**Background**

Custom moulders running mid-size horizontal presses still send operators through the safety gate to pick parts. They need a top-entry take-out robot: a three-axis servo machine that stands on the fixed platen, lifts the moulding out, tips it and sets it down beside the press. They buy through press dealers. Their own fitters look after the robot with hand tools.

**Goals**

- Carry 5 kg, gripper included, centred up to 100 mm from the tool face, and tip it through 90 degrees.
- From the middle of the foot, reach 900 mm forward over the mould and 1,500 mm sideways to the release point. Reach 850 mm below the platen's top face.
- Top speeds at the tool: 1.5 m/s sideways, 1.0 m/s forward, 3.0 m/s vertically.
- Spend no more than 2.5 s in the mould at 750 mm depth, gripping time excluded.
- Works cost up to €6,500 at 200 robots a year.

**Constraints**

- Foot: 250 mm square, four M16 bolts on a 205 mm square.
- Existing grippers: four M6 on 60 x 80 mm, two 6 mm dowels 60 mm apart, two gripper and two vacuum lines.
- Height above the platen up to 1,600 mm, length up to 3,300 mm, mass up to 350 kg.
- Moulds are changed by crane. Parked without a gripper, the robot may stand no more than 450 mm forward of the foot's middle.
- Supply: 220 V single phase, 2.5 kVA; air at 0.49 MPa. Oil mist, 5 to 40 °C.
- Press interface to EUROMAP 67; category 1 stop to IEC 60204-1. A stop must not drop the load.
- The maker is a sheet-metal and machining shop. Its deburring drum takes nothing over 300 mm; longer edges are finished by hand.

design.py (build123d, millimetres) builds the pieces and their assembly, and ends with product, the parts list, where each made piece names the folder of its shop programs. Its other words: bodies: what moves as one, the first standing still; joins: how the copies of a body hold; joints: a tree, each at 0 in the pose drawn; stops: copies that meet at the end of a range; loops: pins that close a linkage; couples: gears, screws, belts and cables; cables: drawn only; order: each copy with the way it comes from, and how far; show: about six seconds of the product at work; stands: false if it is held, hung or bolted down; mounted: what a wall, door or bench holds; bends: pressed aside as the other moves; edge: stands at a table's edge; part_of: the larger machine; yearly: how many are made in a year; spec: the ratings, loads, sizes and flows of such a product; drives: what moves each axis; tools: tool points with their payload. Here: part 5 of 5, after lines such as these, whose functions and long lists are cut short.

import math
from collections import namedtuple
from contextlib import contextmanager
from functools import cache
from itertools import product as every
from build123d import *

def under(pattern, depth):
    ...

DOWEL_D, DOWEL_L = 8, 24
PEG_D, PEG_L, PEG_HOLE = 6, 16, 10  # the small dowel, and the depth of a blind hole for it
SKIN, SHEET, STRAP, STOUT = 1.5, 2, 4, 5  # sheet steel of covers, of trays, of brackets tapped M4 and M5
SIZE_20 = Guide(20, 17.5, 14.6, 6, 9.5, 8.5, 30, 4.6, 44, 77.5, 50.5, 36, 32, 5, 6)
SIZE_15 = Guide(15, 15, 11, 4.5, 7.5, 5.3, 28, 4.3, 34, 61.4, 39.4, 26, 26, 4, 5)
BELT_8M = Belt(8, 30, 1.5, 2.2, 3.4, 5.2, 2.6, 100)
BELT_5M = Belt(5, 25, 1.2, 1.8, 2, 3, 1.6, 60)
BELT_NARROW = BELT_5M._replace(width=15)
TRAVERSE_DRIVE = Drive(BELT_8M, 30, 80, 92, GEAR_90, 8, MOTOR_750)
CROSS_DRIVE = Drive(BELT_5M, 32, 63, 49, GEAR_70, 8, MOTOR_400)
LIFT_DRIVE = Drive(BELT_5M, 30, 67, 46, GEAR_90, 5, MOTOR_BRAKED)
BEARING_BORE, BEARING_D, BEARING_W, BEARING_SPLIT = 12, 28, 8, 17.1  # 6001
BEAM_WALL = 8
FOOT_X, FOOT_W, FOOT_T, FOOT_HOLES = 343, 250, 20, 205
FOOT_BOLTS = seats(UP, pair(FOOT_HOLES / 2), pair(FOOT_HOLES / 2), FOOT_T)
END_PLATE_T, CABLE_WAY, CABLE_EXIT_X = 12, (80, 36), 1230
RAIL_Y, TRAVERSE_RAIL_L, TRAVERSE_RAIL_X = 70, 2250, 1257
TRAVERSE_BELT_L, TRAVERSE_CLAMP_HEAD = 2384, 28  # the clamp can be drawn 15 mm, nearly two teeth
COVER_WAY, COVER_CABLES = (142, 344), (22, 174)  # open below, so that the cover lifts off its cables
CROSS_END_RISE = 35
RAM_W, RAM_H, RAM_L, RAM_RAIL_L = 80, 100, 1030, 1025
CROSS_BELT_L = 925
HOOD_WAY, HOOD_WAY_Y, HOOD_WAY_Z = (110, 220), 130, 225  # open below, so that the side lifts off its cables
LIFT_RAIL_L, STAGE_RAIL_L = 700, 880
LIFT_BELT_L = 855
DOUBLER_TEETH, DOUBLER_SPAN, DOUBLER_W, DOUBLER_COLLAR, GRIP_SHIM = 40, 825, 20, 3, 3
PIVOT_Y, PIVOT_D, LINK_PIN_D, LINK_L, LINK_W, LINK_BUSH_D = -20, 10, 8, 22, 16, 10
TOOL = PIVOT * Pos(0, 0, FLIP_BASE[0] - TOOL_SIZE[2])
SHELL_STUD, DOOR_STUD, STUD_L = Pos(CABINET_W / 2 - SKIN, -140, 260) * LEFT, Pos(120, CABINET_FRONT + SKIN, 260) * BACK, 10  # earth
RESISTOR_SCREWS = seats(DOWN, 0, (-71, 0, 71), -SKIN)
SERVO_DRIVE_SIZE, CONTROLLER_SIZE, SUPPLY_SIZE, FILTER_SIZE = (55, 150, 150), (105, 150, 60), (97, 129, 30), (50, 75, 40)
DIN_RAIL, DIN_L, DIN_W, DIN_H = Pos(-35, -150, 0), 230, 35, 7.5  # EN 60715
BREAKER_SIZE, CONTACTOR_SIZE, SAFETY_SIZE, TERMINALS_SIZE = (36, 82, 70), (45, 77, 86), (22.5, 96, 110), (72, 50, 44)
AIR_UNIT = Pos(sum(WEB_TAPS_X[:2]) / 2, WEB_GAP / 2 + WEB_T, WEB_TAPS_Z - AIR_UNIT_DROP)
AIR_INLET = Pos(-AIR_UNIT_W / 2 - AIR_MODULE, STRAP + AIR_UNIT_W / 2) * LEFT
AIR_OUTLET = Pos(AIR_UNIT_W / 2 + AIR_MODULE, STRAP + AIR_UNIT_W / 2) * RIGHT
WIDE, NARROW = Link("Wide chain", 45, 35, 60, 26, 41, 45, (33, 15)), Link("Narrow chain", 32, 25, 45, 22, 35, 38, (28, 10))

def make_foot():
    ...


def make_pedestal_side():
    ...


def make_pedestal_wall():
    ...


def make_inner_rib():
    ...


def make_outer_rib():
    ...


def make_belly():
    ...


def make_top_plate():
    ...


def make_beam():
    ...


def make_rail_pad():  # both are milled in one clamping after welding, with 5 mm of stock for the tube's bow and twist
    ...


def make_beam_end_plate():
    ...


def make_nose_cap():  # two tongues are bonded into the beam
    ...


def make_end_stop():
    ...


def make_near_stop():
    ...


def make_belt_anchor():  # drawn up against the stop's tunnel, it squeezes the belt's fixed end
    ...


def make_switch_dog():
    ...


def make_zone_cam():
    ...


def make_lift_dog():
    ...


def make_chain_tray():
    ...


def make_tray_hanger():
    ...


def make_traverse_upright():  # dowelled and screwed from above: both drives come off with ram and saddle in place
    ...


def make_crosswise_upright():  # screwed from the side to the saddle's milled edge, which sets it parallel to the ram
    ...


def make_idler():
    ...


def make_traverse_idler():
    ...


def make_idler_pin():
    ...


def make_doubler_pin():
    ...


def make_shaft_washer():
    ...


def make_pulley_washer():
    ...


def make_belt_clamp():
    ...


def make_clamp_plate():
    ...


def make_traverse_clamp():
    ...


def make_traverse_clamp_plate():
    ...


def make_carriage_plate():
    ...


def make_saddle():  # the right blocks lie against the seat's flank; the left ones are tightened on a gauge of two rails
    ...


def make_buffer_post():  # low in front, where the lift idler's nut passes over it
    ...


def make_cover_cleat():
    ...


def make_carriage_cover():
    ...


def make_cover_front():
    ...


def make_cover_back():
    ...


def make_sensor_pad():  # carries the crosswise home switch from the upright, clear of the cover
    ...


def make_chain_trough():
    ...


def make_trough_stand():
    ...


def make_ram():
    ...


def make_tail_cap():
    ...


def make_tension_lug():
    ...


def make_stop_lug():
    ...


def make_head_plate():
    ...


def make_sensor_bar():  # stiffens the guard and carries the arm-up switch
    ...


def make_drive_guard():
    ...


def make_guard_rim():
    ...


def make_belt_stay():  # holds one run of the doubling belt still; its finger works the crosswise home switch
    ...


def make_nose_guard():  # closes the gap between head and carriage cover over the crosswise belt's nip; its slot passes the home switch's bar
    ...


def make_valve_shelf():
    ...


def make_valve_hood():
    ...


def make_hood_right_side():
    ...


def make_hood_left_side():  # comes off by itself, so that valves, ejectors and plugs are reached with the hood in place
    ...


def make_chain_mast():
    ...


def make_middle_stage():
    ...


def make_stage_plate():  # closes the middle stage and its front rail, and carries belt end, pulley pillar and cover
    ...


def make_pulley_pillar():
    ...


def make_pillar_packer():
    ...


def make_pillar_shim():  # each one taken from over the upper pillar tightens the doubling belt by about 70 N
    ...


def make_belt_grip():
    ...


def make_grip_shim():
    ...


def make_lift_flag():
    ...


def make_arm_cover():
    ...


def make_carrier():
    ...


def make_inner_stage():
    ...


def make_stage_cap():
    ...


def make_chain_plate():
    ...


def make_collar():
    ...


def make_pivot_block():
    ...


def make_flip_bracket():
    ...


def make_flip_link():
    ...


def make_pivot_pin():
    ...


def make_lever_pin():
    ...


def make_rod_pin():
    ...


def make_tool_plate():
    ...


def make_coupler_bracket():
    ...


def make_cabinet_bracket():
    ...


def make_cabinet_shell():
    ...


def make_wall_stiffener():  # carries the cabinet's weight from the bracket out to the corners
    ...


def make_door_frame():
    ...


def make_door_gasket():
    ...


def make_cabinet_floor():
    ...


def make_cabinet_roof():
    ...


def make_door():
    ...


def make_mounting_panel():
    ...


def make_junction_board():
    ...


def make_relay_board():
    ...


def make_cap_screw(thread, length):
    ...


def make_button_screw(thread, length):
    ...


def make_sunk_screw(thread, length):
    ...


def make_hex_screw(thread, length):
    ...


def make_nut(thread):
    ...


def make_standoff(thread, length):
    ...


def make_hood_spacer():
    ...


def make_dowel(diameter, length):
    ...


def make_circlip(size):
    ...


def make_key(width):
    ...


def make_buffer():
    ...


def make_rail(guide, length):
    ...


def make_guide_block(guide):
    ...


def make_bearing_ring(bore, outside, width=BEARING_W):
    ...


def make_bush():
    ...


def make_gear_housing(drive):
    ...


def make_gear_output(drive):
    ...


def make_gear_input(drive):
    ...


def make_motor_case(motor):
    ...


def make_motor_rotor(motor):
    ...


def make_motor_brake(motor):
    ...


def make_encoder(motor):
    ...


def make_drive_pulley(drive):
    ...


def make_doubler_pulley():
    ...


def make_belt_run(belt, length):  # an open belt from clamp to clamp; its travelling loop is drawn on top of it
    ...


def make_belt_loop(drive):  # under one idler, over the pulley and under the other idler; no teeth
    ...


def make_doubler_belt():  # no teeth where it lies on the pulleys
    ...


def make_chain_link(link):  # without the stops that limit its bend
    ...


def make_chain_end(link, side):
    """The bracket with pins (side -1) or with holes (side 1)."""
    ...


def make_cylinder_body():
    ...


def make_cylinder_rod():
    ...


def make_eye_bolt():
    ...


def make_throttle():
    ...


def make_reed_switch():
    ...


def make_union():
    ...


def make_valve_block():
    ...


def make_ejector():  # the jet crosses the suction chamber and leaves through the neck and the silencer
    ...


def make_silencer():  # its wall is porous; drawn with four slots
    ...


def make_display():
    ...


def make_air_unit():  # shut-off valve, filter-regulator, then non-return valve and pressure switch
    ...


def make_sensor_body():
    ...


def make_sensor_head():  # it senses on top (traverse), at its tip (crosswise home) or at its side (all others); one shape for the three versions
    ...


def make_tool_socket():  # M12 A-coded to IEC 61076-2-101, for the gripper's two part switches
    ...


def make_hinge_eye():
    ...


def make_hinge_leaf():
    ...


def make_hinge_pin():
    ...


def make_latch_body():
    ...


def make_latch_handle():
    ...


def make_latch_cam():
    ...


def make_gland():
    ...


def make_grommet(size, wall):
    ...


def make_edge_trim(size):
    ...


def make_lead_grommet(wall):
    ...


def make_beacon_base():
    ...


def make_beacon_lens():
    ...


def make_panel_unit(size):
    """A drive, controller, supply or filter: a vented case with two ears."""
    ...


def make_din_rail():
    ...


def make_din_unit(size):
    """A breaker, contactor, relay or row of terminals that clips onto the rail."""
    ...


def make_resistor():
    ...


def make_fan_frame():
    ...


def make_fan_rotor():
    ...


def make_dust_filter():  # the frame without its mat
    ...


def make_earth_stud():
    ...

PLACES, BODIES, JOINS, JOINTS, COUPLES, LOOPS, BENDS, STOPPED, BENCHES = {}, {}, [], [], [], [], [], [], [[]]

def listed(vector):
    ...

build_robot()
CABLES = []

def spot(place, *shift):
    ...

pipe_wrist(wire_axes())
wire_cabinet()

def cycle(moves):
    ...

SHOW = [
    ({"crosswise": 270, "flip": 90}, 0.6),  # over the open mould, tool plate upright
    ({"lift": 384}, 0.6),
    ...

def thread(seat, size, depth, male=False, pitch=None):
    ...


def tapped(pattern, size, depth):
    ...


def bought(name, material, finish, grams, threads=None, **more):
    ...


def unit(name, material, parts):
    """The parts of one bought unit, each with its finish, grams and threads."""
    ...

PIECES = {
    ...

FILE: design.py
    "Controller": bought("take-out robot controller 24 V 10 W, three axes, 24 inputs, 16 outputs", "steel", "light grey paint", 800),
    "Power supply": bought("switching power supply 220 V to 24 V, 100 W, with mounting ears", "aluminium", "aluminium", 340),
    "Line filter": bought("mains filter 250 V 16 A", "steel", "zinc steel", 300),
    "DIN rail": bought(f"DIN rail 35 x 7.5, {DIN_L} long", "steel", "zinc steel", 85),
    "Circuit breaker": bought("circuit breaker two-pole 230 V C16, clips on DIN rail", "PA6", "white plastic", 230),
    "Contactor": bought("contactor 230 V 18 A with mirror contact, coil 24 V, clips on DIN rail", "PA6", "grey plastic", 380),
    "Safety relay": bought("two-channel safety relay 24 V, instant contacts and contacts off-delayed by 0.3 s, clips on DIN rail", "PA6", "yellow plastic", 200),
    "Terminal row": bought("row of twelve terminal blocks 4 mm2, 32 A, clips on DIN rail", "PA6", "grey plastic", 130),
    "Braking resistor": bought("braking resistor 50 ohm 100 W in aluminium case", "aluminium", "aluminium", 300, tapped(under(RESISTOR_SCREWS, SKIN), 4, 8)),
    **unit("cabinet cooling fan 24 V 4 W, frame 120", "PBT-GF30", {"Fan": ("black plastic", 110), "Fan rotor": ("dark grey plastic", 60)}),
    "Dust filter": bought("dust filter with mat, frame 120, holes on 105", "PP", "black plastic", 30),
    "Earth stud": bought("earthing weld stud M5 x 10, flange 13", "mild steel S235", "bright steel", 2, [thread(Pos(0, 0, STUD_L), 5, STUD_L - 1, True)]),
}


def copies(name, piece):
    return [place * piece for place in PLACES[name]]


if __name__ == "__main__":
    assembly = Compound(children=[
        *copies("Foot", make_foot()),  # Foot
        *copies("Pedestal wall", make_pedestal_wall()),  # Pedestal wall
        *copies("Pedestal side", make_pedestal_side()),  # Pedestal side
        *copies("Belly", make_belly()),  # Belly
        *copies("Inner rib", make_inner_rib()),  # Inner rib
        *copies("Outer rib", make_outer_rib()),  # Outer rib
        *copies("Top plate", make_top_plate()),  # Top plate
        *copies("Beam", make_beam()),  # Beam
        *copies("Beam end plate", make_beam_end_plate()),  # Beam end plate

        *copies("Rail pad", make_rail_pad()),  # Rail pad
        *copies("Foot bolt", make_cap_screw(16, FOOT_T)),  # Foot bolt
        *copies("Nose cap", make_nose_cap()),  # Nose cap
        *copies("Beam grommet", make_grommet(CABLE_WAY, BEAM_WALL)),  # Beam grommet
        *copies("Traverse rail", make_rail(SIZE_20, TRAVERSE_RAIL_L)),  # Traverse rail
        *copies("Guide block 20", make_guide_block(SIZE_20)),  # Guide block 20
        *copies("Switch dog", make_switch_dog()),  # Switch dog
        *copies("Zone cam", make_zone_cam()),  # Zone cam
        *copies("Tray hanger", make_tray_hanger()),  # Tray hanger
        *copies("Chain tray", make_chain_tray()),  # Chain tray
        *copies("Wide chain pin bracket", make_chain_end(WIDE, -1)),  # Wide chain pin bracket
        *copies("Traverse belt", make_belt_run(BELT_8M, TRAVERSE_BELT_L)),  # Traverse belt
        *copies("Traverse clamp", make_traverse_clamp()),  # Traverse clamp
        *copies("Traverse clamp plate", make_traverse_clamp_plate()),  # Traverse clamp plate
        *copies("Belt anchor", make_belt_anchor()),  # Belt anchor
        *copies("End stop", make_end_stop()),  # End stop
        *copies("Near stop", make_near_stop()),  # Near stop
        *copies("Buffer", make_buffer()),  # Buffer
        *copies("Cabinet bracket", make_cabinet_bracket()),  # Cabinet bracket
        *copies("Air unit", make_air_unit()),  # Air unit
        *copies("Carriage plate", make_carriage_plate()),  # Carriage plate
        *copies("Traverse upright", make_traverse_upright()),  # Traverse upright
        *copies("Idler pin", make_idler_pin()),  # Idler pin
        *copies("Traverse gearbox", make_gear_housing(TRAVERSE_DRIVE)),  # Traverse gearbox
        *copies("Traverse gearbox input", make_gear_input(TRAVERSE_DRIVE)),  # Traverse gearbox input
        *copies("Traverse gearbox output", make_gear_output(TRAVERSE_DRIVE)),  # Traverse gearbox output
        *copies("Traverse motor", make_motor_case(TRAVERSE_DRIVE.motor)),  # Traverse motor
        *copies("Traverse encoder", make_encoder(TRAVERSE_DRIVE.motor)),  # Traverse encoder
        *copies("Traverse rotor", make_motor_rotor(TRAVERSE_DRIVE.motor)),  # Traverse rotor
        *copies("Traverse pulley", make_drive_pulley(TRAVERSE_DRIVE)),  # Traverse pulley
        *copies("Pulley washer", make_pulley_washer()),  # Pulley washer
        *copies("Shaft washer", make_shaft_washer()),  # Shaft washer
        *copies("Idler", make_idler()),  # Idler
        *copies("Traverse idler", make_traverse_idler()),  # Traverse idler
        *copies("Bearing inner ring", make_bearing_ring(BEARING_BORE, BEARING_SPLIT)),  # Bearing inner ring
        *copies("Bearing outer ring", make_bearing_ring(BEARING_SPLIT + 0.5, BEARING_D)),  # Bearing outer ring
        *copies("Traverse belt loop", make_belt_loop(TRAVERSE_DRIVE)),  # Traverse belt loop
        *copies("Crosswise upright", make_crosswise_upright()),  # Crosswise upright
        *copies("Crosswise gearbox", make_gear_housing(CROSS_DRIVE)),  # Crosswise gearbox
        *copies("Crosswise gearbox input", make_gear_input(CROSS_DRIVE)),  # Crosswise gearbox input
        *copies("Crosswise gearbox output", make_gear_output(CROSS_DRIVE)),  # Crosswise gearbox output
        *copies("Crosswise motor", make_motor_case(CROSS_DRIVE.motor)),  # Crosswise motor
        *copies("Crosswise encoder", make_encoder(CROSS_DRIVE.motor)),  # Crosswise encoder
        *copies("Crosswise rotor", make_motor_rotor(CROSS_DRIVE.motor)),  # Crosswise rotor
        *copies("Crosswise pulley", make_drive_pulley(CROSS_DRIVE)),  # Crosswise pulley
        *copies("Crosswise belt loop", make_belt_loop(CROSS_DRIVE)),  # Crosswise belt loop
        *copies("Proximity switch", make_sensor_body()),  # Proximity switch
        *copies("Sensing head", make_sensor_head()),  # Sensing head
        *copies("Wide chain eye bracket", make_chain_end(WIDE, 1)),  # Wide chain eye bracket
        *copies("Junction board", make_junction_board()),  # Junction board
        *copies("Cover cleat", make_cover_cleat()),  # Cover cleat
        *copies("Saddle", make_saddle()),  # Saddle
        *copies("Buffer post", make_buffer_post()),  # Buffer post
        *copies("Trough stand", make_trough_stand()),  # Trough stand
        *copies("Chain trough", make_chain_trough()),  # Chain trough
        *copies("Ram", make_ram()),  # Ram
        *copies("Ram rail", make_rail(SIZE_20, RAM_RAIL_L)),  # Ram rail
        *copies("Head plate", make_head_plate()),  # Head plate
        *copies("Lift gearbox", make_gear_housing(LIFT_DRIVE)),  # Lift gearbox
        *copies("Lift gearbox input", make_gear_input(LIFT_DRIVE)),  # Lift gearbox input
        *copies("Lift gearbox output", make_gear_output(LIFT_DRIVE)),  # Lift gearbox output
        *copies("Lift motor", make_motor_case(LIFT_DRIVE.motor)),  # Lift motor
        *copies("Lift encoder", make_encoder(LIFT_DRIVE.motor)),  # Lift encoder
        *copies("Lift brake", make_motor_brake(LIFT_DRIVE.motor)),  # Lift brake
        *copies("Lift rotor", make_motor_rotor(LIFT_DRIVE.motor)),  # Lift rotor
        *copies("Narrow chain pin bracket", make_chain_end(NARROW, -1)),  # Narrow chain pin bracket
        *copies("Crosswise belt", make_belt_run(BELT_5M, CROSS_BELT_L)),  # Crosswise belt
        *copies("Belt clamp", make_belt_clamp()),  # Belt clamp
        *copies("Clamp plate", make_clamp_plate()),  # Clamp plate
        *copies("Lift pulley", make_drive_pulley(LIFT_DRIVE)),  # Lift pulley
        *copies("Lift belt loop", make_belt_loop(LIFT_DRIVE)),  # Lift belt loop
        *copies("Belt stay", make_belt_stay()),  # Belt stay
        *copies("Nose guard", make_nose_guard()),  # Nose guard
        *copies("Middle stage", make_middle_stage()),  # Middle stage
        *copies("Lift rail", make_rail(SIZE_20, LIFT_RAIL_L)),  # Lift rail
        *copies("Stage rail", make_rail(SIZE_15, STAGE_RAIL_L)),  # Stage rail
        *copies("Lift flag", make_lift_flag()),  # Lift flag
        *copies("Lift dog", make_lift_dog()),  # Lift dog
        *copies("Stop lug", make_stop_lug()),  # Stop lug
        *copies("Stage plate", make_stage_plate()),  # Stage plate
        *copies("Lift belt", make_belt_run(BELT_5M, LIFT_BELT_L)),  # Lift belt
        *copies("Pulley pillar", make_pulley_pillar()),  # Pulley pillar
        *copies("Doubler pin", make_doubler_pin()),  # Doubler pin
        *copies("Doubler pulley", make_doubler_pulley()),  # Doubler pulley
        *copies("Pillar packer", make_pillar_packer()),  # Pillar packer
        *copies("Pillar shim", make_pillar_shim()),  # Pillar shim
        *copies("Doubler belt", make_doubler_belt()),  # Doubler belt
        *copies("Belt grip", make_belt_grip()),  # Belt grip
        *copies("Carrier", make_carrier()),  # Carrier
        *copies("Guide block 15", make_guide_block(SIZE_15)),  # Guide block 15
        *copies("Inner stage", make_inner_stage()),  # Inner stage
        *copies("Stage cap", make_stage_cap()),  # Stage cap
        *copies("Grip shim", make_grip_shim()),  # Grip shim
        *copies("Chain plate", make_chain_plate()),  # Chain plate
        *copies("Narrow chain eye bracket", make_chain_end(NARROW, 1)),  # Narrow chain eye bracket
        *copies("Collar", make_collar()),  # Collar
        *copies("Flip cylinder", make_cylinder_body()),  # Flip cylinder
        *copies("Piston rod", make_cylinder_rod()),  # Piston rod
        *copies("Reed switch", make_reed_switch()),  # Reed switch
        *copies("Throttle", make_throttle()),  # Throttle
        *copies("Pivot block", make_pivot_block()),  # Pivot block
        *copies("Eye bolt", make_eye_bolt()),  # Eye bolt
        *copies("Bush", make_bush()),  # Bush
        *copies("Flip link", make_flip_link()),  # Flip link
        *copies("Link bush", make_bearing_ring(LINK_PIN_D, LINK_BUSH_D, STOUT)),  # Link bush
        *copies("Rod pin", make_rod_pin()),  # Rod pin
        *copies("Flip bracket", make_flip_bracket()),  # Flip bracket
        *copies("Tool plate", make_tool_plate()),  # Tool plate
        *copies("Pivot pin", make_pivot_pin()),  # Pivot pin
        *copies("Lever pin", make_lever_pin()),  # Lever pin
        *copies("Coupler bracket", make_coupler_bracket()),  # Coupler bracket
        *copies("Union", make_union()),  # Union
        *copies("Tool socket", make_tool_socket()),  # Tool socket
        *copies("Tension lug", make_tension_lug()),  # Tension lug
        *copies("Carriage cover", make_carriage_cover()),  # Carriage cover
        *copies("Cover front", make_cover_front()),  # Cover front
        *copies("Cover back", make_cover_back()),  # Cover back
        *copies("Cover edge trim", make_edge_trim(COVER_WAY)),  # Cover edge trim
        *copies("Sensor pad", make_sensor_pad()),  # Sensor pad
        *copies("Valve shelf", make_valve_shelf()),  # Valve shelf
        *copies("Chain mast", make_chain_mast()),  # Chain mast
        *copies("Valve block", make_valve_block()),  # Valve block
        *copies("Valve hood", make_valve_hood()),  # Valve hood
        *copies("Hood right side", make_hood_right_side()),  # Hood right side
        *copies("Hood left side", make_hood_left_side()),  # Hood left side
        *copies("Hood edge trim", make_edge_trim(HOOD_WAY)),  # Hood edge trim
        *copies("Ejector", make_ejector()),  # Ejector
        *copies("Silencer", make_silencer()),  # Silencer
        *copies("Hood spacer", make_hood_spacer()),  # Hood spacer
        *copies("Vacuum switch", make_display()),  # Vacuum switch
        *copies("Drive guard", make_drive_guard()),  # Drive guard
        *copies("Guard rim", make_guard_rim()),  # Guard rim
        *copies("Sensor bar", make_sensor_bar()),  # Sensor bar
        *copies("Guard grommet", make_lead_grommet(SKIN + STOUT)),  # Guard grommet
        *copies("Arm cover", make_arm_cover()),  # Arm cover
        *copies("Tail cap", make_tail_cap()),  # Tail cap
        *copies("Wide chain link", make_chain_link(WIDE)),  # Wide chain link
        *copies("Narrow chain link", make_chain_link(NARROW)),  # Narrow chain link
        *copies("Cabinet shell", make_cabinet_shell()),  # Cabinet shell
        *copies("Wall stiffener", make_wall_stiffener()),  # Wall stiffener
        *copies("Earth stud", make_earth_stud()),  # Earth stud
        *copies("Door frame", make_door_frame()),  # Door frame
        *copies("Cabinet floor", make_cabinet_floor()),  # Cabinet floor
        *copies("Cabinet roof", make_cabinet_roof()),  # Cabinet roof
        *copies("Door gasket", make_door_gasket()),  # Door gasket
        *copies("Cable gland", make_gland()),  # Cable gland
        *copies("Beacon base", make_beacon_base()),  # Beacon base
        *copies("Beacon lens", make_beacon_lens()),  # Beacon lens
        *copies("Braking resistor", make_resistor()),  # Braking resistor
        *copies("Dust filter", make_dust_filter()),  # Dust filter
        *copies("Mounting panel", make_mounting_panel()),  # Mounting panel
        *copies("Servo drive", make_panel_unit(SERVO_DRIVE_SIZE)),  # Servo drive
        *copies("Controller", make_panel_unit(CONTROLLER_SIZE)),  # Controller
        *copies("Power supply", make_panel_unit(SUPPLY_SIZE)),  # Power supply
        *copies("Line filter", make_panel_unit(FILTER_SIZE)),  # Line filter
        *copies("Relay board", make_relay_board()),  # Relay board
        *copies("DIN rail", make_din_rail()),  # DIN rail
        *copies("Circuit breaker", make_din_unit(BREAKER_SIZE)),  # Circuit breaker
        *copies("Contactor", make_din_unit(CONTACTOR_SIZE)),  # Contactor
        *copies("Safety relay", make_din_unit(SAFETY_SIZE)),  # Safety relay
        *copies("Terminal row", make_din_unit(TERMINALS_SIZE)),  # Terminal row
        *copies("Fan", make_fan_frame()),  # Fan
        *copies("Fan rotor", make_fan_rotor()),  # Fan rotor
        *copies("Door", make_door()),  # Door
        *copies("Hinge leaf", make_hinge_leaf()),  # Hinge leaf
        *copies("Latch body", make_latch_body()),  # Latch body
        *copies("Latch handle", make_latch_handle()),  # Latch handle
        *copies("Latch cam", make_latch_cam()),  # Latch cam
        *copies("Hinge eye", make_hinge_eye()),  # Hinge eye
        *copies("Hinge pin", make_hinge_pin()),  # Hinge pin
        *copies("Button screw M4x6", make_button_screw(4, 6)),  # Button screw M4x6
        *copies("Button screw M4x8", make_button_screw(4, 8)),  # Button screw M4x8
        *copies("Button screw M4x10", make_button_screw(4, 10)),  # Button screw M4x10
        *copies("Button screw M4x35", make_button_screw(4, 35)),  # Button screw M4x35
        *copies("Button screw M5x8", make_button_screw(5, 8)),  # Button screw M5x8
        *copies("Button screw M5x10", make_button_screw(5, 10)),  # Button screw M5x10
        *copies("Button screw M5x12", make_button_screw(5, 12)),  # Button screw M5x12
        *copies("Cap screw M3x6", make_cap_screw(3, 6)),  # Cap screw M3x6
        *copies("Cap screw M3x20", make_cap_screw(3, 20)),  # Cap screw M3x20
        *copies("Cap screw M4x8", make_cap_screw(4, 8)),  # Cap screw M4x8
        *copies("Cap screw M4x12", make_cap_screw(4, 12)),  # Cap screw M4x12
        *copies("Cap screw M4x16", make_cap_screw(4, 16)),  # Cap screw M4x16
        *copies("Cap screw M4x20", make_cap_screw(4, 20)),  # Cap screw M4x20
        *copies("Cap screw M4x25", make_cap_screw(4, 25)),  # Cap screw M4x25
        *copies("Cap screw M5x10", make_cap_screw(5, 10)),  # Cap screw M5x10
        *copies("Cap screw M5x12", make_cap_screw(5, 12)),  # Cap screw M5x12
        *copies("Cap screw M5x16", make_cap_screw(5, 16)),  # Cap screw M5x16
        *copies("Cap screw M5x20", make_cap_screw(5, 20)),  # Cap screw M5x20
        *copies("Cap screw M5x25", make_cap_screw(5, 25)),  # Cap screw M5x25
        *copies("Cap screw M5x30", make_cap_screw(5, 30)),  # Cap screw M5x30
        *copies("Cap screw M5x40", make_cap_screw(5, 40)),  # Cap screw M5x40
        *copies("Cap screw M5x50", make_cap_screw(5, 50)),  # Cap screw M5x50
        *copies("Cap screw M5x110", make_cap_screw(5, 110)),  # Cap screw M5x110
        *copies("Cap screw M6x12", make_cap_screw(6, 12)),  # Cap screw M6x12
        *copies("Cap screw M6x16", make_cap_screw(6, 16)),  # Cap screw M6x16
        *copies("Cap screw M6x20", make_cap_screw(6, 20)),  # Cap screw M6x20
        *copies("Cap screw M6x25", make_cap_screw(6, 25)),  # Cap screw M6x25
        *copies("Cap screw M6x30", make_cap_screw(6, 30)),  # Cap screw M6x30
        *copies("Cap screw M6x35", make_cap_screw(6, 35)),  # Cap screw M6x35
        *copies("Cap screw M8x16", make_cap_screw(8, 16)),  # Cap screw M8x16
        *copies("Cap screw M8x25", make_cap_screw(8, 25)),  # Cap screw M8x25
        *copies("Cap screw M8x55", make_cap_screw(8, 55)),  # Cap screw M8x55
        *copies("Hex screw M6x40", make_hex_screw(6, 40)),  # Hex screw M6x40
        *copies("Circlip 8", make_circlip(8)),  # Circlip 8
        *copies("Circlip 10", make_circlip(10)),  # Circlip 10
        *copies("Circlip 12", make_circlip(12)),  # Circlip 12
        *copies("Dowel", make_dowel(DOWEL_D, DOWEL_L)),  # Dowel
        *copies("Small dowel", make_dowel(PEG_D, PEG_L)),  # Small dowel
        *copies("Key 5", make_key(5)),  # Key 5
        *copies("Key 6", make_key(6)),  # Key 6
        *copies("Nut M4", make_nut(4)),  # Nut M4
        *copies("Nut M5", make_nut(5)),  # Nut M5
        *copies("Nut M6", make_nut(6)),  # Nut M6
        *copies("Nut M8", make_nut(8)),  # Nut M8
        *copies("Nut M10", make_nut(10)),  # Nut M10
        *copies("Nut M12", make_nut(12)),  # Nut M12
        *copies("Nut M16", make_nut(16)),  # Nut M16
        *copies("Nut M25", make_nut(25)),  # Nut M25
        *copies("Standoff M3x10", make_standoff(3, 10)),  # Standoff M3x10
        *copies("Standoff M3x35", make_standoff(3, CROSS_END_RISE)),  # Standoff M3x35
        *copies("Standoff M5x10", make_standoff(5, 10)),  # Standoff M5x10
        *copies("Standoff M5x40", make_standoff(5, 40)),  # Standoff M5x40
        *copies("Standoff M5x65", make_standoff(5, 65)),  # Standoff M5x65
        *copies("Sunk screw M4x10", make_sunk_screw(4, 10)),  # Sunk screw M4x10
        *copies("Sunk screw M4x12", make_sunk_screw(4, 12)),  # Sunk screw M4x12
        *copies("Sunk screw M5x12", make_sunk_screw(5, 12)),  # Sunk screw M5x12
        *copies("Sunk screw M5x16", make_sunk_screw(5, 16)),  # Sunk screw M5x16
        *copies("Sunk screw M8x25", make_sunk_screw(8, 25)),  # Sunk screw M8x25
    ])

product = {
    "name": "Injection moulding take-out robot",
    "yearly": 200,
    "part_of": "injection moulding machine",
    "stands": False,
    "mounted": ["Foot-1"] + [f"Foot bolt-{k + 1}" for k in range(len(FOOT_BOLTS))],
    "edge": [0, -1, FOOT_W / 2],
    "pieces": PIECES,
    "bodies": BODIES,
    "joins": JOINS,
    "joints": JOINTS,
    "loops": LOOPS,
    "couples": COUPLES + [
        {"follows": "second stage", "drive": "lift", "ratio": 1, "between": ["Belt grip-2", "Belt grip-1"], "belt": "Doubler belt-1"},
        {"follows": "lower pulley", "drive": "lift", "ratio": 360 / (DOUBLER_TEETH * BELT_NARROW.pitch), "between": ["Doubler pulley-1", "Belt grip-1"], "belt": "Doubler belt-1"},
        {"follows": "upper pulley", "drive": "lower pulley", "between": ["Doubler pulley-2", "Doubler pulley-1"], "belt": "Doubler belt-1"},
    ],
    "bends": BENDS,
    "stops": STOPPED,
    "drives": [
        {"joint": "traverse", "by": ["Traverse motor-1", "Traverse rotor-1"], "rated": 475, "peak": 1425, "speed": 1500},
        {"joint": "crosswise", "by": ["Crosswise motor-1", "Crosswise rotor-1"], "rated": 375, "peak": 1125, "speed": 1000},
        {"joint": "lift", "by": ["Lift motor-1", "Lift rotor-1"], "rated": 475, "peak": 1425, "speed": 1500, "brake": True},
        {"joint": "flip", "by": ["Flip cylinder-1", "Piston rod-1"], "rated": 9, "peak": 10, "speed": 180},  # pulling and pushing at 0.49 MPa, where the lever is weakest
    ],
    "tools": [{"on": "Tool plate-1", "at": listed(TOOL.position), "payload_kg": 5}],
    # 220 V AC, 12 A: lowest gland, terminal row, 16 A breaker, line filter, then the 24 V supply and, through the contactor, three servo drives
    #   (5 A rated, 15 A peak each); shell, door, panel and beam each have an earth wire on a stud or screw of their own.
    # 24 V DC, 4.2 A from the supply: controller, relay board (two 1.1 A fuses), two safety relays, fan and, through the signal cable, both junction boards (0.75 A fuse each).
    # Air, 0.49 MPa: shut-off valve, filter-regulator, non-return valve, 10 mm tube through two chains, valve block; six 6 mm tubes go down the arm
    #   (flip, two grippers, two vacuum). The pressure switch has its own lead to the controller and holds the cycle under 0.4 MPa.
    # Each motor has a 1.5 mm2 power cable and an encoder cable from its own drive: traverse and crosswise through the traverse chain, lift through
    #   the crosswise chain too. The lift brake has its own cable (0.45 A, relay K4, quenched at 33 V); the braking resistor is on the lift drive.
    # Junction board on the carriage: mould zone and home, release zone, near end, far end, crosswise home, crosswise ends. Junction board in the hood: arm up,
    #   lift ends, two reed switches, two vacuum switches, two gripper switches, six valve coils. Both end on the controller: 22 inputs and 11 outputs in all.
    # An end switch brakes its axis to 250 mm/s, which leaves the buffer 3 J at most. From full speed that takes 75 mm on the traverse (105 given),
    #   25 crosswise (50 given), 57 on the way down (80 given) and 37 on the way up (60 given).
    # Moulding machine, EUROMAP 67, middle gland to relay board J3. In, by K6 to K10 to the controller: mould open, ejector back, ejector forward,
    #   automatic, reject; in, on two channels each to the safety relays: its stop button and its gate. Out: the robot's stop on two channels, and
    #   K1 to K3 for mould area free, mould close and ejector. K1 and K2 get their coil current from the arm-up or the release-zone switch alone;
    #   the lift drive's downward enable comes from the mould-open contact or the release-zone switch alone. K5 works the beacon.
    # Stop, category 1 of IEC 60204-1: one safety relay watches the stop buttons of pendant and moulding machine, the other the gate. Either one at once
    #   makes the drives brake and takes the 24 V off the flip valve, which shuts both cylinder ports; grippers and vacuum keep their part. After 0.3 s it
    #   opens both torque-off channels of each drive, the brake's 24 V ahead of K4, and the contactor, whose mirror contact lies in the reset loop.
    # Cables are laid in before the carriage cover and the hood's left side go on, and are tied to both end brackets of each chain; ties and lugs are left out
    "cables": CABLES,
    "order": BENCHES[0],
    "show": cycle(SHOW),
    "spec": {
        "grams": 260000,
        "volts": 220,
        "watts": 2500,
        "flows": [{"of": "air", "bar": 4.9, "in": listed(spot(AIR_UNIT * AIR_INLET, 0, 0, -3)), "out": listed(spot(AIR_UNIT * AIR_OUTLET, 0, 0, -3)), "bore": 6.5}],
    },
}
